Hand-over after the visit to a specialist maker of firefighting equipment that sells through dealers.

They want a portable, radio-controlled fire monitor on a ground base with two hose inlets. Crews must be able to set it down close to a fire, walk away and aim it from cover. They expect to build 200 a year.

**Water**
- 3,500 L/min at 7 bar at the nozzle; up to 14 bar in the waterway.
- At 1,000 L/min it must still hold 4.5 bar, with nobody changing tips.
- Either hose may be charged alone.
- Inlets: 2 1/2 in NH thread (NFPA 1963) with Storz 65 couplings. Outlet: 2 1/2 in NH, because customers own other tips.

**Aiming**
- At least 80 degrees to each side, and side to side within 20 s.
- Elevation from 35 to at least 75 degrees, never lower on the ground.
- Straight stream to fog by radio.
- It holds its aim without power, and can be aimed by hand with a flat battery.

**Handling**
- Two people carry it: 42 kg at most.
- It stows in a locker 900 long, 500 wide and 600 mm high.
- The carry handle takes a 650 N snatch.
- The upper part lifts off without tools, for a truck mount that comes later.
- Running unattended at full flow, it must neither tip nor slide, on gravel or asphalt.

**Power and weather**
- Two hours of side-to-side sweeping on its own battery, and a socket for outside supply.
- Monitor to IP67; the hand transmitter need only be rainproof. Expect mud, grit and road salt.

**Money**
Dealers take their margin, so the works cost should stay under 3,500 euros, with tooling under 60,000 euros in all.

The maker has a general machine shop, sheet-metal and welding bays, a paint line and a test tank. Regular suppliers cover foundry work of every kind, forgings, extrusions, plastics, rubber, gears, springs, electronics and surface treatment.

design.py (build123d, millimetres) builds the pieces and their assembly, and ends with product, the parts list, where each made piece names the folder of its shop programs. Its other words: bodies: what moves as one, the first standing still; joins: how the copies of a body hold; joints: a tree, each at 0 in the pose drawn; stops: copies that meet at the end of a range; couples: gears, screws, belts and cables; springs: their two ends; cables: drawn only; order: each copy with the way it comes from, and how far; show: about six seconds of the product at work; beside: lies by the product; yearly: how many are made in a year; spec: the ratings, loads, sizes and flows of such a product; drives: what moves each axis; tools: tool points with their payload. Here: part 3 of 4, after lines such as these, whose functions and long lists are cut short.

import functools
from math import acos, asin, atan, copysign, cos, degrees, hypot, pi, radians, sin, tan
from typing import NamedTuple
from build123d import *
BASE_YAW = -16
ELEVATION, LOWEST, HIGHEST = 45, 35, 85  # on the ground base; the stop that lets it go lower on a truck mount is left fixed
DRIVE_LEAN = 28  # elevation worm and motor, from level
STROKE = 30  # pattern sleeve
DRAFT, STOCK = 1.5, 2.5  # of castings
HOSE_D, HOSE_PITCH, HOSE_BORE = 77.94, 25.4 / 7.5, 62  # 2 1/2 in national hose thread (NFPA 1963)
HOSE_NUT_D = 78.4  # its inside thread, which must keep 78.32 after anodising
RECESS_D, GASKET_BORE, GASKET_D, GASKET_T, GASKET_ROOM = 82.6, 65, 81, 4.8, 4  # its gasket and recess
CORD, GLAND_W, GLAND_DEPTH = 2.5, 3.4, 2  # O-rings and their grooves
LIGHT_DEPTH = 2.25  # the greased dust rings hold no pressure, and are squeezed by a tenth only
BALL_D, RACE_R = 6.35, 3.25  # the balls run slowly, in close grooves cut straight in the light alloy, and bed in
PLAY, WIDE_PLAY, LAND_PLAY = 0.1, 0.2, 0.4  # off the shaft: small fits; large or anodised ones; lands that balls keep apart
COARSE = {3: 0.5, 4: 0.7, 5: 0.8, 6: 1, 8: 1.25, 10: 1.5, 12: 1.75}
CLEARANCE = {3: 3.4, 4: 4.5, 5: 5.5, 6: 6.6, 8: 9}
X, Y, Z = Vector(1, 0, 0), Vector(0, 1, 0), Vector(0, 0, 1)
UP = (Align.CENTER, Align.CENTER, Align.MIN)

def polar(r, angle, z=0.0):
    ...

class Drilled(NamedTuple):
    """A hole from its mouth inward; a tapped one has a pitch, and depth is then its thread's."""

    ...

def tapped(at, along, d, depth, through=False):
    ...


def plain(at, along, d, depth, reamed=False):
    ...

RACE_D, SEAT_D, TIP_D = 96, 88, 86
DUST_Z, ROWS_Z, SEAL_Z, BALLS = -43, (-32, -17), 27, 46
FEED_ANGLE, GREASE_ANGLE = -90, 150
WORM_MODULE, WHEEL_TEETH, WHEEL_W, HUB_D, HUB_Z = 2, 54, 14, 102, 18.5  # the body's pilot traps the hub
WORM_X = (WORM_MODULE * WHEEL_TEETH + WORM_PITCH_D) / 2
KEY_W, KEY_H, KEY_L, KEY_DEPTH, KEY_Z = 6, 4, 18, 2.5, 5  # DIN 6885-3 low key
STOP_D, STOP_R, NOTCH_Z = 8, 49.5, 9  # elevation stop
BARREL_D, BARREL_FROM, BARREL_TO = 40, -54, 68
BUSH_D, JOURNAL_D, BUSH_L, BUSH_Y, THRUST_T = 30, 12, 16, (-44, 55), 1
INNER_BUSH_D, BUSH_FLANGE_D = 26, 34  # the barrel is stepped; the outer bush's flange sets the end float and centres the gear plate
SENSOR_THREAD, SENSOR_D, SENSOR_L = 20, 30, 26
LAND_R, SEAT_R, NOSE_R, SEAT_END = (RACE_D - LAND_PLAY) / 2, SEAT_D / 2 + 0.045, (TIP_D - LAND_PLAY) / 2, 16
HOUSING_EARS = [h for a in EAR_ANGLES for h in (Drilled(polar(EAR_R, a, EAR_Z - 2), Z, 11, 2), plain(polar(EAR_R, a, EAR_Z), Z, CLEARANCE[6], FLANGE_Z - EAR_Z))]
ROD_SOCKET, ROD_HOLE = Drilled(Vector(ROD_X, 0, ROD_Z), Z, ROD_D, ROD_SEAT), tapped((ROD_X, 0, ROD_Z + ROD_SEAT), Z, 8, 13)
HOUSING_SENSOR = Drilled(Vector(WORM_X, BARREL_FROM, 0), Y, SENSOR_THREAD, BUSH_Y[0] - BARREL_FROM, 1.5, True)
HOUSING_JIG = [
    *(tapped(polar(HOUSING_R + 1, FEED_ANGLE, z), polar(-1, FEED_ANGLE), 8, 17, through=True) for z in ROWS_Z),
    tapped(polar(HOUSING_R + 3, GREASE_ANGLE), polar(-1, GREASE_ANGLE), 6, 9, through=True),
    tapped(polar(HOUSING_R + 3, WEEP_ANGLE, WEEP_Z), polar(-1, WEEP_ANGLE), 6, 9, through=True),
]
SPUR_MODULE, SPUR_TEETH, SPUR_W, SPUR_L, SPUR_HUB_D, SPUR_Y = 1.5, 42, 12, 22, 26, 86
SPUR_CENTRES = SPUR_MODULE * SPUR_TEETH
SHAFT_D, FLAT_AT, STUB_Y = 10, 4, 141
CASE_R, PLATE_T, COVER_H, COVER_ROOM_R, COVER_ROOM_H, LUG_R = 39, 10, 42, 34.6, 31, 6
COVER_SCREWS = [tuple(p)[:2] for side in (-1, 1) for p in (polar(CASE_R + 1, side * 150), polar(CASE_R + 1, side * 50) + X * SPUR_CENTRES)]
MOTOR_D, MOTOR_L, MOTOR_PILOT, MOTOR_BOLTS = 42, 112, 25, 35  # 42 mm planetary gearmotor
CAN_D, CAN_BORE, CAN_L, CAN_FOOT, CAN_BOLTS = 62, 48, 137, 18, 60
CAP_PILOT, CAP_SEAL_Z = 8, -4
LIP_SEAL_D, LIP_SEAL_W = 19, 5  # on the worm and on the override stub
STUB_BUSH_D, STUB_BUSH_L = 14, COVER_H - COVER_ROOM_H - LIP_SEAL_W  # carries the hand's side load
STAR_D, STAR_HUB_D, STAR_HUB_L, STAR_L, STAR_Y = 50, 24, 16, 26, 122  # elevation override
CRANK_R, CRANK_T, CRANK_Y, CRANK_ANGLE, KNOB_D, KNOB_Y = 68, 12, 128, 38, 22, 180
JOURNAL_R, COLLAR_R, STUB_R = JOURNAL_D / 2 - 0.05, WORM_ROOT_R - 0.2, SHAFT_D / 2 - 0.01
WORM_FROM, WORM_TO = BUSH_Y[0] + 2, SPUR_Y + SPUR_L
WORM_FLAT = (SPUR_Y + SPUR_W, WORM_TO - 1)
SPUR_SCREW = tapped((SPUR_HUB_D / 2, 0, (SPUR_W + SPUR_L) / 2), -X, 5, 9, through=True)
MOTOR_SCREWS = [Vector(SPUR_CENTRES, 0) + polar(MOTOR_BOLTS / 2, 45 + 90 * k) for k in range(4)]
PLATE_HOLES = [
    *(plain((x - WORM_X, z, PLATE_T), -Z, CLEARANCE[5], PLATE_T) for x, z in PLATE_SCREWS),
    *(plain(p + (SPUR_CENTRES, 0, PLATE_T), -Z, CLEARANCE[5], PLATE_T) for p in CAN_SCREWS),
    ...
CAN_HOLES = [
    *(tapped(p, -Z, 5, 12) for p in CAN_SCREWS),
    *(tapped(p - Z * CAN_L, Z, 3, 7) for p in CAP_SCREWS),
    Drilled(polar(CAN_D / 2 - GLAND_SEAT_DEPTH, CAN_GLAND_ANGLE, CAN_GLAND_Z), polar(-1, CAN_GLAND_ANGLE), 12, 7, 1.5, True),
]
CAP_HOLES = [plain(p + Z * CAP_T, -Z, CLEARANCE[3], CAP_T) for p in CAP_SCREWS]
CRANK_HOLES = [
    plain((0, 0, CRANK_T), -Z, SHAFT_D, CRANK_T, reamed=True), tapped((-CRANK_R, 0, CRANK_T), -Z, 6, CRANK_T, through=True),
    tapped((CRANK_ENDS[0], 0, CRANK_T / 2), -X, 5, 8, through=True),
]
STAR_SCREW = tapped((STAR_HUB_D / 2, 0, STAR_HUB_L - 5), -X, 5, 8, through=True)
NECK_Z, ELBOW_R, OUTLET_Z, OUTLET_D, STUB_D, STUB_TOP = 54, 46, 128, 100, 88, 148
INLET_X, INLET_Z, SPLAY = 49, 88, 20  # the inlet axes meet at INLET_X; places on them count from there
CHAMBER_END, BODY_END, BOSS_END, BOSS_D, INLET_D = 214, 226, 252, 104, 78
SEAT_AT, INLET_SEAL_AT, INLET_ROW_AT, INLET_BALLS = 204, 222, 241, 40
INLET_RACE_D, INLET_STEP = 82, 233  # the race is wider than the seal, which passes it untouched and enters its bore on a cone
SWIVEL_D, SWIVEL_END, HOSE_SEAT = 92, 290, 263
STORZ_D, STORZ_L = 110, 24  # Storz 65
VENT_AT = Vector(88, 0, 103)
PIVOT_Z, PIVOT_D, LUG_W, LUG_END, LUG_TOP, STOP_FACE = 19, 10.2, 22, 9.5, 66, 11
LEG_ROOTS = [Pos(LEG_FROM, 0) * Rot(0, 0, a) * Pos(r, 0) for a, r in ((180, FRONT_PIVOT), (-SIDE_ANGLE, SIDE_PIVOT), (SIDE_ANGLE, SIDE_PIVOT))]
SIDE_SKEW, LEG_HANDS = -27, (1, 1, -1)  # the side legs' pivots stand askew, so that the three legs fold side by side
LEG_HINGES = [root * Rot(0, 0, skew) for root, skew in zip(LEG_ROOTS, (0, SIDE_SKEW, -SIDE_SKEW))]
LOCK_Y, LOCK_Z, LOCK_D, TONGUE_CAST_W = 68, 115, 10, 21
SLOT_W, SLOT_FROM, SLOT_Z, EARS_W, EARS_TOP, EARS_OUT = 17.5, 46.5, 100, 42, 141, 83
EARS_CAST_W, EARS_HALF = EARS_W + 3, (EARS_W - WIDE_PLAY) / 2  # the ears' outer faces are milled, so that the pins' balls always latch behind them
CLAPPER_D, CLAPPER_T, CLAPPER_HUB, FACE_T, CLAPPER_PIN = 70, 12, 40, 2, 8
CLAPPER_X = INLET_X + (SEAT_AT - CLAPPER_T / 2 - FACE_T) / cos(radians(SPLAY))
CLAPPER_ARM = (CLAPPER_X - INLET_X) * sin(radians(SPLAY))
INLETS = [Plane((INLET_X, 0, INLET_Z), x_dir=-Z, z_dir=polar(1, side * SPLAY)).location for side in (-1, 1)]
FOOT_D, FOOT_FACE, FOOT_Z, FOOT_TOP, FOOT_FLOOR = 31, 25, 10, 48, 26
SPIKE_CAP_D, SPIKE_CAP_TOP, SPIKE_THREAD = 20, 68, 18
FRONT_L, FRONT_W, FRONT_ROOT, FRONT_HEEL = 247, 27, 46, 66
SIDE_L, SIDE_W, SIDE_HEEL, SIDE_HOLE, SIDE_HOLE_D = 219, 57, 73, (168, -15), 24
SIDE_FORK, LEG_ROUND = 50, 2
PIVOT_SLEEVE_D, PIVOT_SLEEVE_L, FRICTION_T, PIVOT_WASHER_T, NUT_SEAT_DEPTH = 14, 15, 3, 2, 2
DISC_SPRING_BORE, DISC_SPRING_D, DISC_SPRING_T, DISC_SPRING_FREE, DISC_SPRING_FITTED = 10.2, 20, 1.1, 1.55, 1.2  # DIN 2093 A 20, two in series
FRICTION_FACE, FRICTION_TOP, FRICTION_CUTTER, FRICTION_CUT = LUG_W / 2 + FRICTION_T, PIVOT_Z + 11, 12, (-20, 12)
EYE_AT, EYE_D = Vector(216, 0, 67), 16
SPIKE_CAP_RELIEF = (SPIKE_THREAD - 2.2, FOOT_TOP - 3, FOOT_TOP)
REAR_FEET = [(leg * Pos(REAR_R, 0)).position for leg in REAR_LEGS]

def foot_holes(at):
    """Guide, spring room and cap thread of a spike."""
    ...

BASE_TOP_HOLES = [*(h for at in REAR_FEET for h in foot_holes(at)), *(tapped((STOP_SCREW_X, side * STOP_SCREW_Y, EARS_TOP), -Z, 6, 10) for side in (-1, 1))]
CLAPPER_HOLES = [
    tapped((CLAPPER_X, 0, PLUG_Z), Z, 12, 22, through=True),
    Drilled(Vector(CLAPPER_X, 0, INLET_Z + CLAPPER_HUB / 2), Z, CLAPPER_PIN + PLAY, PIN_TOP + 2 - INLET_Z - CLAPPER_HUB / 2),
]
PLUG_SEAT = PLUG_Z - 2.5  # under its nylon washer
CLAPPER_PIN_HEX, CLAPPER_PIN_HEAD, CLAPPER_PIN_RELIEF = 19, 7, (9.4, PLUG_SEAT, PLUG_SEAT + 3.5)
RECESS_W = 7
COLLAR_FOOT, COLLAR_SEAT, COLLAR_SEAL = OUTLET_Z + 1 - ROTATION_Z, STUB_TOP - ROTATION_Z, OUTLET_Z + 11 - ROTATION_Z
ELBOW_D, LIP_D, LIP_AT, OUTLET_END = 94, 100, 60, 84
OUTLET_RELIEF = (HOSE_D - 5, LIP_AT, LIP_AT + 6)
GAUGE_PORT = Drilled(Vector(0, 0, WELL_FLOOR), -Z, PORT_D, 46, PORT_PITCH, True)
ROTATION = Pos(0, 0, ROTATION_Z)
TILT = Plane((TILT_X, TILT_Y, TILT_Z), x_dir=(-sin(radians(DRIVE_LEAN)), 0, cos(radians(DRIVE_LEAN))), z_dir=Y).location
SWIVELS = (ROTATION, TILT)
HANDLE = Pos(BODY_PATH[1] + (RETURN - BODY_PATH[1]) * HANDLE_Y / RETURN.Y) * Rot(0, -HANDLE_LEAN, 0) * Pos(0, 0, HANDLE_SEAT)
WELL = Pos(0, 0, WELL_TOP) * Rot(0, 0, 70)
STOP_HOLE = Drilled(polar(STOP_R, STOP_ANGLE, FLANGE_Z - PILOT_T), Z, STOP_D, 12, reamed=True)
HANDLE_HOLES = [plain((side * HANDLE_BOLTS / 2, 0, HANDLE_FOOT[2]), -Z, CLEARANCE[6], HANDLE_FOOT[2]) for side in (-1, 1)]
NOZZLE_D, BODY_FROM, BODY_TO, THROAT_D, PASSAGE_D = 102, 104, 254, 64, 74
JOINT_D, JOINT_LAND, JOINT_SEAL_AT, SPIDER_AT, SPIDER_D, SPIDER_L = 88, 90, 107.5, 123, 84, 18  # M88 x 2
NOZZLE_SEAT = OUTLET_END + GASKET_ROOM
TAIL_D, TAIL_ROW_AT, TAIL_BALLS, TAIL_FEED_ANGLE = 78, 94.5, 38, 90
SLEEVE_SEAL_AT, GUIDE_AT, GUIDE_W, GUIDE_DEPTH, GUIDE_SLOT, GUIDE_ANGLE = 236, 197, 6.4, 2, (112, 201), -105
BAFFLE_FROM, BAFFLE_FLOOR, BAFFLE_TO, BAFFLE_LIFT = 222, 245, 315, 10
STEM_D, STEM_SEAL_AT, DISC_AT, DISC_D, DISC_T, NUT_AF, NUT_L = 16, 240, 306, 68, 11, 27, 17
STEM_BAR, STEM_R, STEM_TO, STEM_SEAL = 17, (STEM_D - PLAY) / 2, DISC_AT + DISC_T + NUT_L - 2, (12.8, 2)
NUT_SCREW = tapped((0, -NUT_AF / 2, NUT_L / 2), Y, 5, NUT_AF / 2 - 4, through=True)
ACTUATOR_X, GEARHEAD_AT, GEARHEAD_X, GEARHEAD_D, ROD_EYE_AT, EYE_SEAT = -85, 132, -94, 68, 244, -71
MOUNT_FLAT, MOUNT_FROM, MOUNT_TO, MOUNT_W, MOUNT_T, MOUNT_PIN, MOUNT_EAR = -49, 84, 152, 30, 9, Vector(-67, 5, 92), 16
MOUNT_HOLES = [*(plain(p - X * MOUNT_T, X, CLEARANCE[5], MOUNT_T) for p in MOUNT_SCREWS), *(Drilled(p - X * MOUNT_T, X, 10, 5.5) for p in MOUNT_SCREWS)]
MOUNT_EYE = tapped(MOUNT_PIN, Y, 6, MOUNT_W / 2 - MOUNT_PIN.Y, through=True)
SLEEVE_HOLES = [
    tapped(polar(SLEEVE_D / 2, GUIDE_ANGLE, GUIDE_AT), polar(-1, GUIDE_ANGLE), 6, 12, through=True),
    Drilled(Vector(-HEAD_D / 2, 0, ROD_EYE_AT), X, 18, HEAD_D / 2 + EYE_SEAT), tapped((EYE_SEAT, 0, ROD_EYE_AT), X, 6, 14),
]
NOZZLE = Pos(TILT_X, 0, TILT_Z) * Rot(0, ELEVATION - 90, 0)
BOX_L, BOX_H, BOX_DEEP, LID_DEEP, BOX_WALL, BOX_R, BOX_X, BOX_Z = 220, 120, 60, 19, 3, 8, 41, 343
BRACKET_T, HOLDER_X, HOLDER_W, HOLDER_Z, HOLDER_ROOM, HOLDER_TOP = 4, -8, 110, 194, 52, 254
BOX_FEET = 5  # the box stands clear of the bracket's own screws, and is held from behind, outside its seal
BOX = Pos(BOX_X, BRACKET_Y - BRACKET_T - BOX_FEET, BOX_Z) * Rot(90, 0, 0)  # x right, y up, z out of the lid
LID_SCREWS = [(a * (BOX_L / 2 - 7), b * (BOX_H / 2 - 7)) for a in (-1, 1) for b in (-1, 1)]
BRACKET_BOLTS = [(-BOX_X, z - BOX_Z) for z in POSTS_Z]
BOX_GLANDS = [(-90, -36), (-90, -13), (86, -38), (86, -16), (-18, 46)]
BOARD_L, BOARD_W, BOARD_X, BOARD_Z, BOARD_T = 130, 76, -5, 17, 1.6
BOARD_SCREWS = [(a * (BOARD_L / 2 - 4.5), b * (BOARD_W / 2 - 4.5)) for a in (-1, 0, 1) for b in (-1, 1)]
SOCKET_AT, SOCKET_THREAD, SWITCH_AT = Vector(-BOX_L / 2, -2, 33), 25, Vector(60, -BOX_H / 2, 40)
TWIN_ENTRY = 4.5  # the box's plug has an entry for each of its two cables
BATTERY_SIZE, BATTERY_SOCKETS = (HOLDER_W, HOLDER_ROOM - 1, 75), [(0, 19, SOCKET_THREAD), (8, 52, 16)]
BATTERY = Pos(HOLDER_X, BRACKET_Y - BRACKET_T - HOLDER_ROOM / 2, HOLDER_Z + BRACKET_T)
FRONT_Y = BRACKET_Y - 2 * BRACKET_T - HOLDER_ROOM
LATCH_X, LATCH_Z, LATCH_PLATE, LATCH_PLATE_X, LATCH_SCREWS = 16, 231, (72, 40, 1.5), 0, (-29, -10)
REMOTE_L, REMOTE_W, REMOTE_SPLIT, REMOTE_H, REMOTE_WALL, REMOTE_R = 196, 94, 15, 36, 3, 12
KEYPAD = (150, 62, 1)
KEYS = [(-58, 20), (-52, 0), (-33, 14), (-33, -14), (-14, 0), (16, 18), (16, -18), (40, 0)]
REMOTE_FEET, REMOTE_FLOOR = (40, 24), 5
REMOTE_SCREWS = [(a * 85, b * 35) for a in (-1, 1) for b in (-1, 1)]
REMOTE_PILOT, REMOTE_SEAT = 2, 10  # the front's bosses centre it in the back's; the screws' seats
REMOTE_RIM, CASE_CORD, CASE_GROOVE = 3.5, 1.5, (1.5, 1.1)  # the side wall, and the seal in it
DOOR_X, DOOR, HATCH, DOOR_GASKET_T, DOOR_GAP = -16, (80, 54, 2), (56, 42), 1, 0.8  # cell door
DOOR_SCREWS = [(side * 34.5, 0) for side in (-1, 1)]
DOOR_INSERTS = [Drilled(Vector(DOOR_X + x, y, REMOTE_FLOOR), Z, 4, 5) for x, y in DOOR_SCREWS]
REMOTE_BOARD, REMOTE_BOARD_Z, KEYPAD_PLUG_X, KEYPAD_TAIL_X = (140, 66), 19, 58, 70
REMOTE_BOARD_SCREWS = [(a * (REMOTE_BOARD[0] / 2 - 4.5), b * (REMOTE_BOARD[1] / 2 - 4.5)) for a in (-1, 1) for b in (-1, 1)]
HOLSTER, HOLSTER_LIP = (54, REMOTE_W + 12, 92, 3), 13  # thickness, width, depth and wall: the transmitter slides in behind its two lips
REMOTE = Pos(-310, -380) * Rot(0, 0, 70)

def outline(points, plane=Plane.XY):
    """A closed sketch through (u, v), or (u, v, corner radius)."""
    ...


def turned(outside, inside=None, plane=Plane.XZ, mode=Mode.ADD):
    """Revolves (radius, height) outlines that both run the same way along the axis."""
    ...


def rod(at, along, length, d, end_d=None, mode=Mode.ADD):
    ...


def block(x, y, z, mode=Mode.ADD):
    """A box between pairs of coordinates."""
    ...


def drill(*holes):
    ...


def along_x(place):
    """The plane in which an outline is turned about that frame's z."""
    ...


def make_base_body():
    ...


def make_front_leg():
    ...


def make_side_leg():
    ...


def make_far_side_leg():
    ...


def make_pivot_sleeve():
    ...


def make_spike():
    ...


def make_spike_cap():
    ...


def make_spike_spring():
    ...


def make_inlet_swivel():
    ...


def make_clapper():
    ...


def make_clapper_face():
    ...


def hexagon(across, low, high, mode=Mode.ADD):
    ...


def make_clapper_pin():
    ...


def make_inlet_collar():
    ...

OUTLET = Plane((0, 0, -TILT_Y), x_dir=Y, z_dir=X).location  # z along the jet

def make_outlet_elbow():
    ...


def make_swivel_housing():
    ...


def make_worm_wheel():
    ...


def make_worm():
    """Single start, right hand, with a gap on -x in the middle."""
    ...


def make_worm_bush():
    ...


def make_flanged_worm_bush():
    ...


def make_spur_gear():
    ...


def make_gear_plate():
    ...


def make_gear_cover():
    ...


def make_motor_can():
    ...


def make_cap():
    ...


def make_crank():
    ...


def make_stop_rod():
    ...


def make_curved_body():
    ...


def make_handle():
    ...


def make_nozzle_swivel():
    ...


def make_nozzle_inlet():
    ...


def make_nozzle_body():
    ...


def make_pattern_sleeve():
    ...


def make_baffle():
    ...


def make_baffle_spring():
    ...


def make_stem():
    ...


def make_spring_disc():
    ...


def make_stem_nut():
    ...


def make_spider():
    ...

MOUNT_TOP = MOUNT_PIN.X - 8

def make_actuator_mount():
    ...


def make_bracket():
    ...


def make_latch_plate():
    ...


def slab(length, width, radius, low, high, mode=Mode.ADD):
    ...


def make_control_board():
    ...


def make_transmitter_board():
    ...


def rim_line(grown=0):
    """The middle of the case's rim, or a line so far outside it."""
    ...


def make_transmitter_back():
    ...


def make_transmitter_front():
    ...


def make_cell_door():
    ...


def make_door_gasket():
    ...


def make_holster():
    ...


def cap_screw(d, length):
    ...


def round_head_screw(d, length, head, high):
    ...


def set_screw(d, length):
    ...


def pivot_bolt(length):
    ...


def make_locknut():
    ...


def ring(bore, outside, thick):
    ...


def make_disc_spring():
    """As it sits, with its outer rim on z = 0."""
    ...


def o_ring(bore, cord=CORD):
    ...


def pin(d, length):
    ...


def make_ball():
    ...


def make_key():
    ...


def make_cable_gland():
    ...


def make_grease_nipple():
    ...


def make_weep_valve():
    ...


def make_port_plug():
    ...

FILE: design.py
def make_lock_pin():
    with BuildPart() as part:
        turned([(4, -EARS_W - 9), (LOCK_D / 2, -EARS_W - 7), (LOCK_D / 2, 0), (7, 0), (7, 9), (6, 10)])
        with Locations((0, 0, -EARS_W - 1.5)):  # detent balls
            with Locations((3.45, 0), (-3.45, 0)):
                Sphere(2)
        with Locations((14, 0, 7)):
            Torus(14, 1.4)
    return part.part


def make_storz_adapter():
    """Storz 65 with a male hose thread: its seal face stands STORZ_L from the thread's shoulder at z = 0."""
    nose = HOSE_SEAT + GASKET_ROOM - SWIVEL_END - 0.5
    r = STORZ_D / 2
    with BuildPart() as part:
        turned(
            [(HOSE_D / 2 - 2, nose), (HOSE_D / 2, nose + 2), (HOSE_D / 2, 0), (r - 6, 0), (r - 1, 4), (r, 8), (r, STORZ_L - 5), (r - 3, STORZ_L - 1), (r - 7, STORZ_L - 1)],
            [(29, nose), (29, STORZ_L), (36, STORZ_L), (37, 9), (r - 5, 9), (r - 5, STORZ_L - 6), (r - 7, STORZ_L - 6)],
        )
        for angle in (20, 200):
            revolve(outline([(40.5, 8), (46, 8), (46, STORZ_L + 4), (49, STORZ_L + 4), (49, STORZ_L + 9), (40.5, STORZ_L + 9)], along_x(Rot(0, 0, angle))), Axis.Z, 24)
    return part.part


def make_gearmotor():
    with BuildPart() as part:
        turned([(MOTOR_D / 2 - 2, -MOTOR_L), (MOTOR_D / 2, 2 - MOTOR_L), (MOTOR_D / 2, 0), (MOTOR_PILOT / 2, 0), (MOTOR_PILOT / 2, 3)])
        rod((0, 0, -24), Z, 30, SHAFT_D + 0.04, mode=Mode.SUBTRACT)
        drill(*(tapped(p - X * SPUR_CENTRES, -Z, 4, 8) for p in MOTOR_SCREWS))
    return part.part


def make_gearmotor_shaft():
    with BuildPart() as part:
        turned([(STUB_R, -24), (STUB_R, STUB_Y - BARREL_TO - 0.5), (STUB_R - 0.5, STUB_Y - BARREL_TO)])
        for low, high in (WORM_FLAT, (CRANK_Y, STUB_Y)):
            block((FLAT_AT, SHAFT_D), (-SHAFT_D, SHAFT_D), (low - BARREL_TO, high - BARREL_TO), Mode.SUBTRACT)
    return part.part


def make_angle_sensor():
    with BuildPart() as part:
        turned([(SENSOR_THREAD / 2, -9), (SENSOR_THREAD / 2, 0), (SENSOR_D / 2, 0), (SENSOR_D / 2, SENSOR_L - 2), (SENSOR_D / 2 - 2, SENSOR_L), (5, SENSOR_L), (4, SENSOR_L + 5)])
    return part.part


def make_ball_handle():
    reach = KNOB_Y - CRANK_Y - CRANK_T
    with BuildPart() as part:
        turned([(3, -10), (3, 0), (5, 0), (5, 4), (4, 6), (4, reach)])
        with Locations((0, 0, reach)):
            Sphere(KNOB_D / 2)
    return part.part


def make_star_knob():
    with BuildPart() as part:
        with BuildSketch(Plane.XY.offset(STAR_HUB_L)) as star:
            Circle(STAR_D / 2)
            with PolarLocations(STAR_D / 2 + 3, 7):
                Circle(8, mode=Mode.SUBTRACT)
            fillet(star.vertices(), 2)
        extrude(star.sketch, STAR_L - STAR_HUB_L)
        rod((0, 0, 0), Z, STAR_HUB_L, STAR_HUB_D)
        rod((0, 0, 0), Z, STUB_Y - STAR_Y + 1, SHAFT_D, mode=Mode.SUBTRACT)
        drill(STAR_SCREW)
    return part.part


PISTON_AT, PISTON_L, TUBE_END = 193, 6, 205


def make_actuator():
    with BuildPart() as part:
        head = Plane((GEARHEAD_X, 0, GEARHEAD_AT), x_dir=Z, z_dir=-Y).location
        r = GEARHEAD_D / 2
        turned(
            [(r - 10, -24), (r - 4, -18), (r - 4, 6), (r, 6), (r, 13), (r - 2, 15), (24, 15), (23, 18), (23, 50), (26, 52), (26, 65), (24, 67), (20, 67), (20, 66)],
            plane=along_x(head),
        )
        for k in range(4):
            rod((head * Pos(polar(r - 5, 15 + 90 * k, 15))).position, -Y, 2.5, 5.5)
            rod((head * Pos(polar(22, 45 + 90 * k, 14))).position, -Y, 41, 7)  # rib over a tie screw
            rod((head * Pos(polar(25, 45 + 90 * k, 53))).position, -Y, 8, 10)  # its lug on the end cap
            rod((head * Pos(polar(26.5, 45 + 90 * k, 60))).position, -Y, 3.5, 5)
        with BuildSketch(Plane(head * Pos(0, 0, 66))):  # override knob
            SlotOverall(17, 8, rotation=-45)
        extrude(amount=6)
        turned([(15, GEARHEAD_AT + 10), (15, 172), (12, 175), (12, TUBE_END)], plane=along_x(Pos(ACTUATOR_X, 0)))
        extrude(
            outline([(MOUNT_PIN.X + 7, MOUNT_PIN.Z - 7, 6), (MOUNT_PIN.X + 7, MOUNT_PIN.Z + 34), (GEARHEAD_X, MOUNT_PIN.Z + 14), (MOUNT_PIN.X - 8, MOUNT_PIN.Z - 7, 6)], Plane.XZ),
            MOUNT_PIN.Y, both=True,
        )
        block((MOUNT_TOP - 1, MOUNT_FLAT), (MOUNT_PIN.Y, 30), (MOUNT_FROM, MOUNT_FROM + MOUNT_EAR + 1), Mode.SUBTRACT)
        rod((GEARHEAD_X, 20, GEARHEAD_AT), Y, 14, 12)  # cable outlet
        rod((ACTUATOR_X, 0, PISTON_AT - STROKE), Z, STROKE + PISTON_L, 17.1, mode=Mode.SUBTRACT)
        rod((ACTUATOR_X, 0, PISTON_AT), Z, 20, 14.1, mode=Mode.SUBTRACT)
        drill(plain(MOUNT_PIN, -Y, CLEARANCE[6], 2 * MOUNT_PIN.Y))
    return part.part


EYE_TOP = ACTUATOR_X - 9


def make_actuator_rod():
    with BuildPart() as part:
        turned([(8.5, PISTON_AT), (8.5, PISTON_AT + PISTON_L), (7, PISTON_AT + PISTON_L), (7, ROD_EYE_AT + 12)], plane=along_x(Pos(ACTUATOR_X, 0)))
        rod((EYE_SEAT, 0, ROD_EYE_AT), -X, EYE_SEAT - EYE_TOP, 16)
        drill(plain((EYE_TOP, 0, ROD_EYE_AT), X, CLEARANCE[6], EYE_SEAT - EYE_TOP))
    return part.part


def box_half(low, high, floor_low):
    """One half of the enclosure, with its corner posts."""
    with BuildPart() as part:
        slab(BOX_L, BOX_H, BOX_R, low, high)
        if not floor_low:
            fillet(part.faces().sort_by(Axis.Z)[-1].edges(), 2)
        extrude(box_room(low + (BOX_WALL if floor_low else -BOX_WALL)), high - low, mode=Mode.SUBTRACT)
    return part.part


def box_room(z):
    with BuildSketch(Plane.XY.offset(z)) as sketch:
        Rectangle(BOX_L - 2 * BOX_WALL, BOX_H - 2 * BOX_WALL)
        with Locations(*LID_SCREWS):
            RectangleRounded(13, 13, 2, mode=Mode.SUBTRACT)
    return sketch.sketch


BOX_THREADS = [
    *(tapped((x, y, BOX_DEEP), -Z, 4, 14) for x, y in LID_SCREWS),
    *(tapped((x + BOARD_X, y, BOARD_Z), -Z, 3, 8) for x, y in BOARD_SCREWS),
    *(tapped((x, y, -BOX_FEET), Z, 4, 10) for x, y in LID_SCREWS),
]
BOX_PORTS = [*(plain((x, y, 0), Z, 12.2, BOX_WALL) for x, y in BOX_GLANDS), plain(SOCKET_AT, X, SOCKET_THREAD + 0.2, BOX_WALL), plain(SWITCH_AT, Y, 19.2, BOX_WALL)]
PANEL_NUTS = {"Gland nut": (12, 1.5, 15, 3), "Socket nut": (SOCKET_THREAD, 1.5, 30, 4), "Switch nut": (19, 1, 22, 3)}  # thread, pitch, across flats, height


@functools.cache
def panel_nut(name):
    d, _, across, high = PANEL_NUTS[name]
    with BuildPart() as part:
        hexagon(across, -high, 0)
        rod((0, 0, 0), -Z, high, d, mode=Mode.SUBTRACT)
    return part.part


def make_box():
    with BuildPart() as part:
        add(box_half(0, BOX_DEEP, True))
        for x, y in BOARD_SCREWS:
            rod((x + BOARD_X, y, 1), Z, BOARD_Z - 1, 8, 7)
        for x, y in LID_SCREWS:
            rod((x, y, 0), -Z, BOX_FEET, 12)
        drill(*BOX_THREADS, *BOX_PORTS)
    return part.part


def make_lid():
    with BuildPart() as part:
        add(box_half(0, LID_DEEP, False))
        for x, y in LID_SCREWS:
            drill(plain((x, y, LID_DEEP), -Z, CLEARANCE[4], LID_DEEP), Drilled(Vector(x, y, LID_DEEP), -Z, 8.5, 5))
    return part.part


def make_lid_gasket():
    with BuildPart() as part:
        slab(BOX_L - 1, BOX_H - 1, BOX_R, 0, 1.2)
        extrude(box_room(0), 2, mode=Mode.SUBTRACT)
        drill(*(plain((x, y, 0), Z, CLEARANCE[4], 2) for x, y in LID_SCREWS))
    return part.part


def make_supply_socket():
    with BuildPart() as part:
        turned([(SOCKET_THREAD / 2, -9), (SOCKET_THREAD / 2, 0), (15, 0), (15, 6), (16, 6), (16, 19), (15, 20)])
        hexagon(30, 0, 6)
        rod((0, 0, 8), Z, 12, 20, mode=Mode.SUBTRACT)
    return part.part


def make_plug(entries=1):
    """Its nose, below z = 0, screws into a socket."""
    with BuildPart() as part:
        turned([(10, -11), (10, 0), (12.5, 0), (12.5, 12), (11, 13), (11, 15), (12.5, 16), (12.5, 25), (8, 32), (6, 36)])
        with PolarLocations(14.5, 10):
            Cylinder(3, 27, align=UP, mode=Mode.SUBTRACT)  # grip flutes
        if entries > 1:
            with BuildSketch(Plane.XY.offset(22)) as boot:
                SlotCenterToCenter(2 * TWIN_ENTRY, 12)
            extrude(boot.sketch, 14)
    return part.part


def make_line_plug():
    with BuildPart() as part:
        turned([(5, 0), (8, 5), (9.5, 20), (9.5, 26), (11, 26), (11, 62), (9, 66)])
    return part.part


def make_lead_plug():
    with BuildPart() as part:
        slab(18, 15, 3, 0, 34)
        slab(14, 12, 3, 34, 56)
    return part.part


def make_stop_switch():
    with BuildPart() as part:
        turned([(9, -26), (9, -10), (9.5, -10), (9.5, 0), (11.5, 0), (11, 2), (8, 2), (8, 4)])
    return part.part


BATTERY_THREADS = [
    tapped(Vector(LATCH_X, FRONT_Y + BRACKET_T + 0.5, LATCH_Z) - BATTERY.position, Y, 6, 9),
    *(Drilled(Vector(-HOLDER_W / 2, y, z), X, d, 11, 1.5, True) for y, z, d in BATTERY_SOCKETS),
]


def make_battery():
    length, deep, high = BATTERY_SIZE
    with BuildPart() as part:
        with BuildSketch(Plane.YZ), Locations((0, high / 2)):
            RectangleRounded(deep, high, 5)
        extrude(amount=length / 2, both=True)
        drill(*BATTERY_THREADS)
    return part.part


def make_charging_socket():
    with BuildPart() as part:
        turned([(8, -9), (8, 0), (10, 0), (10, 18), (9, 20)])
        hexagon(20.5, 0, 5)
    return part.part


def make_battery_latch():
    with BuildPart() as part:
        slab(34, 32, 2, 0, 2)
        turned([(3, -13.5), (3, 0), (10, 0), (10, 6), (8, 8)])
        block((4, 17), (-14, 14), (2, 5))
    return part.part


def make_keypad():
    with BuildPart() as part:
        slab(*KEYPAD[:2], 4, 0, KEYPAD[2])
        for x, y in KEYS:
            rod((x, y, KEYPAD[2]), Z, 1.5, 15, 12)
    return part.part


def make_insert():
    with BuildPart() as part:
        turned([(2, -4), (2, 0)], [(1.5, -4), (1.5, 0)])
    return part.part


def make_case_seal():
    with BuildPart() as part:
        with BuildSketch(Plane.YZ) as cord, Locations(((REMOTE_W - REMOTE_RIM) / 2, REMOTE_SPLIT)):
            Circle(CASE_CORD / 2)
        sweep(cord.sketch, rim_line().wire())
    return part.part


LINK_WIRE, LINK_L, LINK_W, LINK_PITCH = 4, 32, 17, 21


def chain_link(length=LINK_L, width=LINK_W, wire=LINK_WIRE):
    with BuildPart() as part:
        with BuildSketch() as path:
            SlotOverall(length - wire, width - wire)
        with BuildSketch(Plane.YZ), Locations(((width - wire) / 2, 0)):
            Circle(wire / 2)
        sweep(part.pending_faces[-1], path.sketch.wire())
    return part.part


SNAP_L, SNAP_WIRE, SNAP_ENDS = 100, 10, (12, 20)  # DIN 5299 C


def make_snap_hook():
    """Shut, with the middle of its narrow end's wire at the origin."""
    small, big = SNAP_ENDS
    far = SNAP_L - SNAP_WIRE - big
    lean = 90 + degrees(asin((big - small) / (far - small)))
    near_end, far_end = ([X * x + polar(r, angle) for angle in (lean, tip, -lean)] for x, r, tip in ((small, small, 180), (far, big, 0)))
    with BuildPart() as part:
        with BuildLine() as path:
            ThreePointArc(*near_end)
            Line(near_end[2], far_end[2])
            ThreePointArc(*far_end[::-1])
            Line(far_end[0], near_end[0])
        with BuildSketch(Plane.XZ) as wire:
            Circle(SNAP_WIRE / 2)
        sweep(wire.sketch, path.wire())
        rod(near_end[0], far_end[0] - near_end[0], 14, SNAP_WIRE + 2)  # the gate's hinge
    return part.part


# ================================================================ places
BASE = Rot(0, 0, BASE_YAW)
ALONG_Y = Rot(-90, 0, 0)
WHEEL_ANGLES = (BASE_YAW, ELEVATION - (90 - DRIVE_LEAN))
SPIGOTS = [swivel * Rot(0, 0, angle) for swivel, angle in zip(SWIVELS, WHEEL_ANGLES)]
WORM_AXES = [swivel * Pos(WORM_X, 0) * ALONG_Y for swivel in SWIVELS]
WORMS = [axis * Rot(0, 0, -WHEEL_TEETH * angle) for axis, angle in zip(WORM_AXES, WHEEL_ANGLES)]
CASES = [axis * Pos(0, 0, BARREL_TO) for axis in WORM_AXES]
MOTORS = [case * Pos(SPUR_CENTRES, 0) for case in CASES]
TOOTH = 360 / SPUR_TEETH
SHAFTS = [motor * Rot(0, 0, 180 - CRANK_ANGLE + (WHEEL_TEETH * angle + CRANK_ANGLE) % TOOTH - TOOTH / 2) for motor, angle in zip(MOTORS, WHEEL_ANGLES)]
SPURS = [place for worm, shaft in zip(WORMS, SHAFTS) for place in (worm * Pos(0, 0, SPUR_Y), shaft * Pos(0, 0, SPUR_Y - BARREL_TO))]
CANS = [MOTORS[0], MOTORS[1] * Rot(0, 0, 180)]
CAPS = [*(can * Pos(0, 0, -CAN_L) * Rot(0, 0, 60) * Rot(180, 0, 0) for can in CANS), WELL]
CRANK = SHAFTS[0] * Pos(0, 0, CRANK_Y - BARREL_TO)
STAR = SHAFTS[1] * Pos(0, 0, STAR_Y - BARREL_TO)
LEGS = [BASE * root for root in LEG_ROOTS]
FEET = [*(leg * Pos(length, 0) for leg, length in zip(LEGS, (FRONT_L, SIDE_L, SIDE_L))), *(BASE * Pos(foot) for foot in REAR_FEET)]
FORKS = (FRONT_ROOT, SIDE_FORK, SIDE_FORK)
LEG_AXES = [BASE * hinge * Pos(0, 0, PIVOT_Z) for hinge in LEG_HINGES]
PIVOTS = [axis * Rot(-90 * hand, 0, 0) for axis, hand in zip(LEG_AXES, LEG_HANDS)]  # z toward the bolt's head, from the middle of the lug
NUT_SEATS = [pivot * Rot(180, 0, 0) * Pos(0, 0, fork / 2 - NUT_SEAT_DEPTH) for pivot, fork in zip(PIVOTS, FORKS)]
BOLT_HEADS = [pivot * Pos(0, 0, LUG_W / 2 + PIVOT_SLEEVE_L) for pivot in PIVOTS]
DISC_SPRINGS = [seat * Pos(0, 0, PIVOT_WASHER_T + DISC_SPRING_FITTED) * Rot(flip, 0, 0) for seat in NUT_SEATS for flip in (180, 0)]
HOSES = [BASE * inlet for inlet in INLETS]
CLAPPER = BASE * Pos(CLAPPER_X, 0, INLET_Z) * Rot(0, 0, 180) * Rot(90, 0, 0) * Pos(0, 0, -CLAPPER_T / 2)
LOCKS = [BASE * Plane((EARS_HALF, side * LOCK_Y, LOCK_Z), x_dir=(0, side * 0.5, -1), z_dir=X).location for side in (-1, 1)]
LID = BOX * Pos(0, 0, BOX_DEEP + 1)
BOARD = BOX * Pos(BOARD_X, 0, BOARD_Z)
SOCKET = BOX * Plane(SOCKET_AT, x_dir=Z, z_dir=-X).location
SOCKETS = [SOCKET, BATTERY * Plane(BATTERY_THREADS[1].at, z_dir=-X).location]
PLUGS = [socket * Pos(0, 0, 20) for socket in SOCKETS]
LATCH_FACE = Pos(0, FRONT_Y, LATCH_Z) * Rot(90, 0, 0)
LINE_PLUG = Plane((47, -147, 246), z_dir=-Z).location
LEAD_PLUG = Plane((20, -42, 420), x_dir=Y, z_dir=(cos(radians(35)), 0, sin(radians(35)))).location
HOLSTER_AT = REMOTE * Pos(REMOTE_L / 2 + 8, 12) * Rot(0, DRAFT - 90, 0) * Pos(HOLSTER[0] / 2, 0, -HOLSTER[2])
DOOR_AT = REMOTE * Pos(DOOR_X, 0, REMOTE_FLOOR - DOOR_GAP - DOOR[2])
BALL_ROWS = [
    *((swivel * Pos(0, 0, z) * Rot(0, 0, FEED_ANGLE), RACE_D, BALLS) for swivel in SWIVELS for z in ROWS_Z),
    *((hose * Pos(0, 0, INLET_ROW_AT), INLET_RACE_D, INLET_BALLS) for hose in HOSES),
    (NOZZLE * Pos(0, 0, TAIL_ROW_AT) * Rot(0, 0, TAIL_FEED_ANGLE), TAIL_D, TAIL_BALLS),
]


def feed_angles(count):
    """Round a race from its feed hole: the ball that goes in first rolls furthest."""
    return sorted((360 * (k + 1) / count - 180 for k in range(count)), key=lambda a: -abs(a))


def seated(frame, hole, lift=0):
    """A screw's place at the mouth of a hole."""
    return frame * Plane(hole.at - hole.along * lift, z_dir=-hole.along).location


def radial(frame, r, z=0):
    """A set screw's place, with its top at r on the frame's x."""
    return frame * Plane((r, 0, z), z_dir=X).location


HOOK_L, HOOK_W, HOOK_WIRE = 54, 30, 6
EYE = (LEGS[0] * Pos(EYE_AT)).position
HOOK_WAY = polar(1, -78, -0.35).normalized()
HOOK = Plane(EYE, x_dir=HOOK_WAY, z_dir=HOOK_WAY.cross(Z)).location * Rot(-20, 0, 0) * Pos((HOOK_L - HOOK_W) / 2, 10)
CHAIN_Z = 7
CHAIN_WAY = [
    (HOOK * Pos(21, -2)).position, (-246, 22, 48), (-226, -2, 26), (-198, -32, 11), (-165, -68, CHAIN_Z), (-132, -98, 13), (-110, -116, 41), (-89, -132, 59),
    (-66, -150, 58), (-43, -168, 58),
    (-21, -181, 38), (2, -191, 12), (42, -200, CHAIN_Z), (85, -200, CHAIN_Z), (125, -228, CHAIN_Z), (150, -262, CHAIN_Z), (135, -288, CHAIN_Z),
    (95, -285, CHAIN_Z), (40, -290, CHAIN_Z), (-25, -310, CHAIN_Z),
]
COIL, COIL_L, COIL_R, COIL_PITCH = Pos(-78, -394) * Rot(0, 0, -116), 168, 78, 22


def coil_way():
    """Inward round two centres, and out along the middle."""
    points = []
    for k in range(5):
        r, side = COIL_R - k * COIL_PITCH / 2, 1 if k % 2 else -1
        points += [X * COIL_L * (k % 2) + polar(r, 90 - 90 * side + angle, CHAIN_Z) for angle in range(-90, 91, 30)]
        points += [Vector(COIL_L * (0.5 - side * along), side * (r - COIL_PITCH / 4), CHAIN_Z) for along in (-0.25, 0, 0.25) if k < 4]
    points += [Vector(20, -29, 11), Vector(38, -24, 15.5), Vector(56, -21, 15.5)]
    return [(COIL * Pos(p)).position for p in points[4:]]


def chain_places():
    """Links at their pitch along the way that the chain lies, each turned a quarter on the one before."""
    way = Edge.make_spline([*map(Vector, CHAIN_WAY), *coil_way()])
    count = 2 * round((way.length / LINK_PITCH - 1) / 2) + 1
    joints = [Vector(p.X, p.Y, max(p.Z, CHAIN_Z)) for p in (way.position_at(k / count) for k in range(count + 1))]
    leans = [28, *[45] * (count - 4), 30, 15, 0]
    return [Plane((a + b) / 2, x_dir=b - a, z_dir=(b - a).cross(Z).cross(b - a)).location * Rot(90 * k - lean, 0, 0) for k, (a, b, lean) in enumerate(zip(joints, joints[1:], leans))]


CHAIN = chain_places()
END_SHACKLE = CHAIN[-1] * Pos((LINK_L + HOOK_L) / 2 - LINK_WIRE - HOOK_WIRE - 1, 0) * Rot(90, 0, 0)
SNAP = END_SHACKLE * Pos((HOOK_L - HOOK_W) / 2 + 2, 0) * Rot(-90, 0, 0) * Rot(0, 7, 0)

if __name__ == "__main__":
    ball, link, shackle, spike, spike_cap, spike_spring = make_ball(), chain_link(), chain_link(HOOK_L, HOOK_W, HOOK_WIRE), make_spike(), make_spike_cap(), make_spike_spring()
    swivel, storz, face, lock_pin, locknut, key = make_inlet_swivel(), make_storz_adapter(), make_clapper_face(), make_lock_pin(), make_locknut(), make_key()
    housing, wheel, worm, bush, spur, sensor = make_swivel_housing(), make_worm_wheel(), make_worm(), make_worm_bush(), make_spur_gear(), make_angle_sensor()
    plate, cover, can, cap, motor, shaft = make_gear_plate(), make_gear_cover(), make_motor_can(), make_cap(), make_gearmotor(), make_gearmotor_shaft()
    cable_gland, nipple, weep_valve, port_plug, socket = make_cable_gland(), make_grease_nipple(), make_weep_valve(), make_port_plug(), make_supply_socket()
    pivot_sleeve, disc_spring, flanged_bush, insert = make_pivot_sleeve(), make_disc_spring(), make_flanged_worm_bush(), make_insert()
    assembly = Compound(children=[
        BASE * make_base_body(),  # Base body-1
        LEGS[0] * make_front_leg(),  # Front leg-1
        LEGS[1] * make_side_leg(),  # Side leg-1
        LEGS[2] * make_far_side_leg(),  # Far side leg-1
        BOLT_HEADS[0] * pivot_bolt(65),  # Front pivot bolt-1
        *[head * pivot_bolt(70) for head in BOLT_HEADS[1:]],  # Side pivot bolt
        *[pivot * Pos(0, 0, LUG_W / 2) * pivot_sleeve for pivot in PIVOTS],  # Pivot sleeve
        *[pivot * Pos(0, 0, -FRICTION_FACE) * ring(10.5, 20, FRICTION_T) for pivot in PIVOTS],  # Friction washer
        *[seat * ring(10.5, 20, PIVOT_WASHER_T) for seat in NUT_SEATS],  # Pivot washer
        *[place * disc_spring for place in DISC_SPRINGS],  # Disc spring
        *[seat * Pos(0, 0, PIVOT_WASHER_T + 2 * DISC_SPRING_FITTED) * locknut for seat in NUT_SEATS],  # Pivot nut
        *[foot * spike for foot in FEET],  # Spike
        *[foot * Pos(0, 0, FOOT_FLOOR + 4) * spike_spring for foot in FEET],  # Spike spring
        *[foot * spike_cap for foot in FEET],  # Spike cap
        *[hose * swivel for hose in HOSES],  # Inlet swivel
        *[hose * Pos(0, 0, INLET_SEAL_AT) * o_ring(INLET_D - 2 * GLAND_DEPTH) for hose in HOSES],  # Inlet seal
        *[radial(hose, INLET_RACE_D / 2 + RACE_R + 8, INLET_ROW_AT) * set_screw(8, 8) for hose in HOSES],  # Inlet ball plug
        *[place * ring(GASKET_BORE, GASKET_D, GASKET_T) for place in (*(hose * Pos(0, 0, HOSE_SEAT) for hose in HOSES), NOZZLE * Pos(0, 0, NOZZLE_SEAT - GASKET_T))],  # Hose gasket
        *[hose * Pos(0, 0, SWIVEL_END + 0.5) * storz for hose in HOSES],  # Storz adapter
        CLAPPER * make_clapper(),  # Clapper-1
        *[CLAPPER * Pos(CLAPPER_ARM, 0, z) * face for z in (-FACE_T, CLAPPER_T)],  # Clapper face
        BASE * Pos(CLAPPER_X, 0) * make_clapper_pin(),  # Clapper pin-1
        BASE * Pos(CLAPPER_X, 0, PLUG_SEAT) * ring(13, 24, 2.5),  # Clapper pin washer-1
        *[lock * lock_pin for lock in LOCKS],  # Lock pin
        *[seated(BASE, hole) * cap_screw(6, 8) for hole in BASE_TOP_HOLES[-2:]],  # Stop screw
        *[place * shackle for place in (HOOK, END_SHACKLE)],  # Chain shackle
        *[place * link for place in CHAIN],  # Chain link
        SNAP * make_snap_hook(),  # Snap hook-1
        SPIGOTS[0] * make_inlet_collar(),  # Inlet collar-1
        SPIGOTS[0] * Pos(0, 0, COLLAR_SEAL) * o_ring(STUB_D - 1),  # Collar seal-1
        SPIGOTS[1] * make_outlet_elbow(),  # Outlet elbow-1
        *[spigot * Pos(0, 0, DUST_Z) * o_ring(RACE_D - 2 * LIGHT_DEPTH) for spigot in SPIGOTS],  # Dust seal
        *[spigot * Pos(0, 0, SEAL_Z) * o_ring(TIP_D - 2 * GLAND_DEPTH) for spigot in SPIGOTS],  # Pressure seal
        *[place * housing for place in SWIVELS],  # Swivel housing
        *[row * Pos(polar(d / 2, angle)) * ball for row, d, count in BALL_ROWS for angle in feed_angles(count)],  # Ball
        *[radial(row, d / 2 + RACE_R + 6) * set_screw(8, 6) for row, d, _ in (*BALL_ROWS[:4], BALL_ROWS[6])],  # Ball plug
        *[seated(place, HOUSING_JIG[2], -2.5) * nipple for place in SWIVELS],  # Grease nipple
        *[seated(place, HOUSING_JIG[3], -2.5) * weep_valve for place in SWIVELS],  # Weep valve
        *[spigot * Pos(SEAT_R - KEY_DEPTH, 0, KEY_Z) * key for spigot in SPIGOTS],  # Key
        *[spigot * wheel for spigot in SPIGOTS],  # Worm wheel
        *[place * worm for place in WORMS],  # Worm
        *[place * Pos(0, 0, WORM_FROM) * pin(6, 3) for place in WORMS],  # Magnet
        *[axis * Pos(0, 0, BUSH_Y[0]) * bush for axis in WORM_AXES],  # Worm bush
        *[axis * Pos(0, 0, BUSH_Y[1]) * flanged_bush for axis in WORM_AXES],  # Flanged worm bush
        *[axis * Pos(0, 0, y) * ring(JOURNAL_D + PLAY, INNER_BUSH_D - WIDE_PLAY, THRUST_T) for axis in WORM_AXES for y in (BUSH_Y[0] + BUSH_L, BUSH_Y[1] - THRUST_T)],  # Thrust washer
        *[seated(place, HOUSING_SENSOR) * sensor for place in SWIVELS],  # Angle sensor
        *[case * plate for case in CASES],  # Gear plate
        *[case * Pos(0, 0, PLATE_T - LIP_SEAL_W) * ring(JOURNAL_D - 0.3, LIP_SEAL_D, LIP_SEAL_W) for case in CASES],  # Worm seal
        *[seated(case, hole) * cap_screw(5, 20) for case in CASES for hole in PLATE_HOLES[:8]],  # Plate screw
        *[place * motor for place in MOTORS],  # Gearmotor
        *[place * shaft for place in SHAFTS],  # Gearmotor shaft
        *[seated(case, hole) * cap_screw(4, 16) for case in CASES for hole in PLATE_HOLES[8:12]],  # Motor screw
        *[place * can for place in CANS],  # Motor can
        *[place * cap for place in CAPS],  # Cap
        *[place * Pos(0, 0, CAP_SEAL_Z) * o_ring(CAN_BORE - 2 * GLAND_DEPTH) for place in CAPS],  # Cap seal
        *[seated(place, hole) * cap_screw(3, 12) for place in CAPS for hole in CAP_HOLES],  # Cap screw
        *[place * spur for place in SPURS],  # Spur gear
        *[radial(place, FLAT_AT + 8, SPUR_SCREW.at.Z) * set_screw(5, 8) for place in SPURS],  # Set screw
        radial(CRANK, FLAT_AT + 8, CRANK_T / 2) * set_screw(5, 8),  # Set screw-5
        radial(STAR, FLAT_AT + 8, STAR_SCREW.at.Z) * set_screw(5, 8),  # Set screw-6
        *[case * Pos(0, 0, PLATE_T) * cover for case in CASES],  # Gear cover
        *[place * Pos(0, 0, PLATE_T + COVER_ROOM_H) * ring(SHAFT_D + 0.04, STUB_BUSH_D + 0.04, STUB_BUSH_L) for place in MOTORS],  # Stub bush
        *[place * Pos(0, 0, PLATE_T + COVER_H - LIP_SEAL_W) * ring(SHAFT_D - 0.2, LIP_SEAL_D, LIP_SEAL_W) for place in MOTORS],  # Stub seal
        *[case * Pos(x, y, PLATE_T + COVER_H) * cap_screw(5, 50) for case in CASES for x, y in COVER_SCREWS],  # Cover screw
        CRANK * make_crank(),  # Crank-1
        seated(CRANK, CRANK_HOLES[1]) * make_ball_handle(),  # Ball handle-1
        STAR * make_star_knob(),  # Override knob-1
        ROTATION * Pos(ROD_SOCKET.at) * make_stop_rod(),  # Stop rod-1
        make_curved_body(),  # Curved body-1
        *[seated(place, hole) * cap_screw(6, 35) for place in SWIVELS for hole in HOUSING_EARS[1::2]],  # Flange screw
        TILT * Pos(STOP_HOLE.at + Z * (STOP_HOLE.depth - 20)) * pin(STOP_D, 20),  # Elevation stop-1
        *[place * port_plug for place in (Pos(GAUGE_PORT.at), BASE * Pos(VENT_AT))],  # Port plug
        HANDLE * make_handle(),  # Handle-1
        *[seated(HANDLE, hole, -1) * cap_screw(6, 16) for hole in HANDLE_HOLES],  # Handle screw
        NOZZLE * make_nozzle_swivel(),  # Nozzle swivel-1
        NOZZLE * make_nozzle_inlet(),  # Nozzle inlet-1
        NOZZLE * Pos(0, 0, JOINT_SEAL_AT) * o_ring(JOINT_LAND - 2 * GLAND_DEPTH),  # Nozzle seal-1
        NOZZLE * make_nozzle_body(),  # Nozzle body-1
        NOZZLE * Pos(0, 0, SPIDER_AT) * make_spider(),  # Spider-1
        NOZZLE * make_stem(),  # Stem-1
        NOZZLE * Pos(0, 0, STEM_SEAL_AT) * o_ring(*STEM_SEAL),  # Stem seal-1
        NOZZLE * make_baffle(),  # Baffle-1
        NOZZLE * Pos(0, 0, BAFFLE_FLOOR) * make_baffle_spring(),  # Baffle spring-1
        NOZZLE * Pos(0, 0, DISC_AT) * make_spring_disc(),  # Spring disc-1
        NOZZLE * Pos(0, 0, DISC_AT + DISC_T) * make_stem_nut(),  # Stem nut-1
        seated(NOZZLE * Pos(0, 0, DISC_AT + DISC_T), NUT_SCREW, -1.5) * set_screw(5, 6),  # Nut screw-1

        NOZZLE * Pos(0, 0, SLEEVE_SEAL_AT) * o_ring(NOZZLE_D - 2 * GLAND_DEPTH),  # Sleeve seal-1
        NOZZLE * make_pattern_sleeve(),  # Pattern sleeve-1
        seated(NOZZLE, SLEEVE_HOLES[0], 0.2) * set_screw(6, 12),  # Guide screw-1
        NOZZLE * make_actuator_mount(),  # Actuator mount-1
        *[seated(NOZZLE, hole, -hole.depth) * cap_screw(5, 10) for hole in MOUNT_HOLES[2:]],  # Mount screw
        NOZZLE * make_actuator(),  # Actuator-1
        NOZZLE * make_actuator_rod(),  # Actuator rod-1
        seated(NOZZLE, MOUNT_EYE, 2 * MOUNT_PIN.Y) * cap_screw(6, 20),  # Actuator screw-1
        seated(NOZZLE, SLEEVE_HOLES[2], EYE_SEAT - EYE_TOP) * cap_screw(6, 35),  # Rod screw-1
        make_bracket(),  # Bracket-1
        *[BOX * Pos(x, y, -BOX_FEET) * round_head_screw(8, 16, 14, 4.4) for x, y in BRACKET_BOLTS],  # Bracket screw
        BOX * make_box(),  # Control box-1
        *[seated(BOX, hole, BRACKET_T) * cap_screw(4, 12) for hole in BOX_THREADS[-4:]],  # Box screw
        BOX * Pos(0, 0, BOX_DEEP) * make_lid_gasket(),  # Lid gasket-1
        LID * make_lid(),  # Box lid-1
        *[LID * Pos(x, y, LID_DEEP - 5) * cap_screw(4, 25) for x, y in LID_SCREWS],  # Lid screw
        BOARD * make_control_board(),  # Control board-1
        *[BOARD * Pos(x, y, BOARD_T) * cap_screw(3, 8) for x, y in BOARD_SCREWS],  # Board screw
        *[place * cable_gland for place in (*(seated(can_at, CAN_HOLES[-1]) for can_at in CANS), *(seated(BOX, hole) for hole in BOX_PORTS[:-2]))],  # Cable gland
        *[seated(BOX, hole, -BOX_WALL) * panel_nut("Gland nut") for hole in BOX_PORTS[:-2]],  # Gland nut
        seated(BOX, BOX_PORTS[-2], -BOX_WALL) * panel_nut("Socket nut"),  # Socket nut-1
        seated(BOX, BOX_PORTS[-1], -BOX_WALL) * panel_nut("Switch nut"),  # Switch nut-1
        *[place * socket for place in SOCKETS],  # Supply socket
        seated(BATTERY, BATTERY_THREADS[2]) * make_charging_socket(),  # Charging socket-1
        seated(BOX, BOX_PORTS[-1]) * make_stop_switch(),  # Stop switch-1
        BATTERY * make_battery(),  # Battery-1
        LATCH_FACE * Pos(LATCH_PLATE_X, 0) * make_latch_plate(),  # Latch plate-1
        *[LATCH_FACE * Pos(x, 0, LATCH_PLATE[2]) * round_head_screw(3, 5, 5.7, 1.65) for x in LATCH_SCREWS],  # Latch plate screw
        LATCH_FACE * Pos(LATCH_X, 0, LATCH_PLATE[2]) * make_battery_latch(),  # Battery latch-1
        PLUGS[0] * make_plug(entries=2),  # Twin plug-1
        PLUGS[1] * make_plug(),  # Plug-1
        LINE_PLUG * make_line_plug(),  # Outside power plug-1
        LEAD_PLUG * make_lead_plug(),  # Nozzle lead plug-1
        REMOTE * make_transmitter_back(),  # Transmitter back-1
        REMOTE * make_transmitter_front(),  # Transmitter front-1
        REMOTE * Pos(0, 0, REMOTE_H - KEYPAD[2]) * make_keypad(),  # Keypad-1
        REMOTE * Pos(0, 0, REMOTE_BOARD_Z) * make_transmitter_board(),  # Transmitter board-1
        *[REMOTE * Pos(x, y, REMOTE_BOARD_Z + BOARD_T) * round_head_screw(2.9, 9.5, 5.5, 2.4) for x, y in REMOTE_BOARD_SCREWS],  # Transmitter board screw
        REMOTE * Pos(0, 0, CASE_CORD / 2 - CASE_GROOVE[1]) * make_case_seal(),  # Case seal-1
        *[REMOTE * Pos(x, y, REMOTE_SEAT - 0.5) * ring(3.2, 7, 0.5) for x, y in REMOTE_SCREWS],  # Transmitter screw seal
        *[REMOTE * Pos(x, y, REMOTE_SEAT - 0.5) * Rot(180, 0, 0) * round_head_screw(2.9, 13, 5.5, 2.4) for x, y in REMOTE_SCREWS],  # Transmitter screw
        *[seated(REMOTE, hole) * insert for hole in DOOR_INSERTS],  # Door insert
        DOOR_AT * Pos(0, 0, DOOR[2]) * make_door_gasket(),  # Door gasket-1
        DOOR_AT * make_cell_door(),  # Cell door-1
        *[DOOR_AT * Pos(x, y) * Rot(180, 0, 0) * round_head_screw(3, 6, 5.7, 1.65) for x, y in DOOR_SCREWS],  # Door screw
        HOLSTER_AT * make_holster(),  # Holster-1
    ])


# ================================================================ product
def copies(name, count, group=0):
    """The names of the group-th run of so many copies."""
    return [f"{name}-{group * count + k + 1}" for k in range(count)]


def each(*names):
    return [f"{name}-1" for name in names]


def spot(frame, *at):
    return [round(v, 3) for v in (frame * Pos(*at or (0, 0, 0))).position]


def way(frame, *along):
    return [round(v, 5) for v in (frame * Pos(*along)).position - frame.position]


def made(folder, material, finish, *threads, **more):
    return {"folder": folder, "material": material, "finish": finish, **({"threads": list(threads)} if threads else {}), **more}


def unit(name, finish, material, grams, *threads):
    return {"bought": name, "finish": finish, "material": material, "grams": grams, **({"threads": list(threads)} if threads else {})}


def thread(male, d, pitch, start, end, frame=Location()):
    return {"male": male, "d": d, "pitch": pitch, "from": spot(frame, 0, 0, start), "to": spot(frame, 0, 0, end)}


def tapping(hole):
    return {"male": False, "d": hole.d, "pitch": hole.pitch, "from": list(hole.at), "to": list(hole.at + hole.along * hole.depth)}


def seal(bore, cord=CORD):
    return {"bought": f"ORING {bore:g}x{cord:g}", "material": "rubber NBR"}


def screw(name, finish="stainless steel"):
    return {"bought": name, "material": "stainless steel 304", "finish": finish}


CAST, BAR, STAINLESS = "aluminium A356", "aluminium 6061-T6", "stainless steel 303"  # the foundry delivers A356 treated to T6
RED, DARK, BRIGHT, GREY, ORANGE = "#a8231c paint", "#4b4440 anodised aluminium", "stainless steel", "#8d8780 plastic", "#ee4f28 plastic"
GEARMOTOR = "brushed DC motor 24 V 30 W 2 A, 42 mm, with 43:1 gearhead, 2.2 N m at 100 rpm"  # ordered with its long shaft
ACTUATOR = "right-angle lead screw linear actuator 24 V 1.5 A, 30 mm, 500 N, self-locking, with limit switches, IP67"
ENCLOSURE = "polycarbonate enclosure 220 x 120 x 80, IP67"
PIECES = {
    "Base body": made("base_body", CAST, RED, *(tapping(h) for h in (*BASE_TOP_HOLES, *CLAPPER_HOLES) if h.d > 11 and h.pitch)),
    "Front leg": made("front_leg", CAST, RED, tapping(foot_holes((FRONT_L, 0))[1])),
    **{name: made(folder, CAST, RED, tapping(foot_holes((SIDE_L, 0))[1])) for name, folder in (("Side leg", "side_leg"), ("Far side leg", "far_side_leg"))},
    "Front pivot bolt": unit("hexagon bolt with plain shank, ISO 4014 M10 x 65 A2-70", BRIGHT, "stainless steel 304", 50, thread(True, 10, COARSE[10], -39, -65)),
    "Side pivot bolt": unit("hexagon bolt with plain shank, ISO 4014 M10 x 70 A2-70", BRIGHT, "stainless steel 304", 53, thread(True, 10, COARSE[10], -44, -70)),
    "Pivot nut": screw("ISO7040 M10"), "Pivot washer": screw("ISO7089 M10"), "Pivot sleeve": made("pivot_sleeve", STAINLESS, BRIGHT),
    "Friction washer": unit("friction washer 10.5 x 20 x 3, resin-bonded fabric", "#5a4630 plastic", "bakelite", 1),
    "Disc spring": unit(f"disc spring washer DIN 2093 A 20, stainless, {DISC_SPRING_FREE} high when free", BRIGHT, "stainless steel 304", 2),
    "Spike": made("spike", "stainless steel 420", BRIGHT),
    "Spike spring": made("spike_spring", "stainless steel 304", BRIGHT),
    "Spike cap": made("spike_cap", STAINLESS, BRIGHT, thread(True, SPIKE_THREAD, 1.5, FOOT_TOP - 11, SPIKE_CAP_RELIEF[1])),
    "Inlet swivel": made("inlet_swivel", BAR, DARK, thread(False, HOSE_NUT_D, HOSE_PITCH, SWIVEL_END, HOSE_SEAT + RECESS_W)),
    "Inlet seal": seal(INLET_D - 2 * GLAND_DEPTH), "Inlet ball plug": screw("ISO4026 M8x8"),
    "Hose gasket": unit("hose coupling gasket 2 1/2 in", "black rubber", "rubber NBR", 11),
    "Storz adapter": unit("Storz 65 adapter, 2 1/2 in NH male", "aluminium", BAR, 430, thread(True, HOSE_D, HOSE_PITCH, 0, HOSE_SEAT + GASKET_ROOM - SWIVEL_END - 0.5)),
    "Clapper": made("clapper", BAR, DARK), "Clapper face": made("clapper_face", "rubber NBR", "black rubber"),
    "Clapper pin": made("clapper_pin", STAINLESS, BRIGHT, thread(True, 12, COARSE[12], CLAPPER_PIN_RELIEF[2], 47)), "Clapper pin washer": {"bought": "NYLON M12"},
    "Lock pin": unit("detent pin 10 x 42 with pull ring", BRIGHT, "stainless steel 304", 48), "Stop screw": screw("ISO4762 M6x8"),
    "Chain shackle": unit("chain connecting link 6 mm, working load 400 kg", RED, "steel C45", 26),
    "Chain link": unit("safety chain 4 mm, grade 50, working load 400 kg, one link", "zinc steel", "steel C45", 7),
    "Snap hook": unit("snap hook DIN 5299 C 10 x 100, working load 350 kg", "zinc steel", "steel C45", 128),
    "Inlet collar": made("inlet_collar", CAST, RED), "Collar seal": seal(STUB_D - 1),
    "Outlet elbow": made("outlet_elbow", CAST, RED, thread(True, HOSE_D, HOSE_PITCH, OUTLET_RELIEF[2], OUTLET_END, OUTLET)),
    "Dust seal": seal(RACE_D - 2 * LIGHT_DEPTH), "Pressure seal": seal(TIP_D - 2 * GLAND_DEPTH),
    "Swivel housing": made("swivel_housing", CAST, RED, tapping(ROD_HOLE)),
    "Ball": screw(f"BALL {BALL_D}"), "Ball plug": screw("ISO4026 M8x6"),
    "Grease nipple": unit("grease nipple DIN 71412 M6", BRIGHT, "stainless steel 304", 3, thread(True, 6, 1, 0, -5.5)),
    "Weep valve": unit("grease relief valve M6, opens at 0.1 bar", BRIGHT, "stainless steel 304", 3, thread(True, 6, 1, 0, -5.5)),
    "Key": unit("parallel key DIN 6885-3 6 x 4 x 18", BRIGHT, "stainless steel 304", 3),
    "Worm wheel": made("worm_wheel", "phosphor bronze", "bronze"), "Worm": made("worm", STAINLESS, BRIGHT), "Magnet": {"bought": "MAGNET 6x3"},  # poled across its diameter
    "Worm bush": made("worm_bush", "phosphor bronze", "bronze"), "Thrust washer": unit("hardened thrust washer AS 1226", BRIGHT, "bearing steel 100Cr6", 3),
    "Flanged worm bush": made("flanged_worm_bush", "phosphor bronze", "bronze"), "Worm seal": unit("shaft seal 12 x 19 x 5", "black rubber", "rubber NBR", 2),
    "Angle sensor": unit("multi-turn magnetic absolute encoder 3.3 V, analogue output, M20 x 1.5, IP67", "black plastic", "PA6-GF30", 45, thread(True, SENSOR_THREAD, 1.5, 0, -9)),
    "Gear plate": made("gear_plate", BAR, RED), "Plate screw": screw("ISO4762 M5x20"),
    "Gearmotor": unit(GEARMOTOR, "zinc steel", "mild steel S235", 680, *(tapping(tapped(p - X * SPUR_CENTRES, -Z, 4, 8)) for p in MOTOR_SCREWS)),
    "Gearmotor shaft": unit(GEARMOTOR, BRIGHT, "stainless steel 304", 58), "Motor screw": screw("ISO4762 M4x16"),
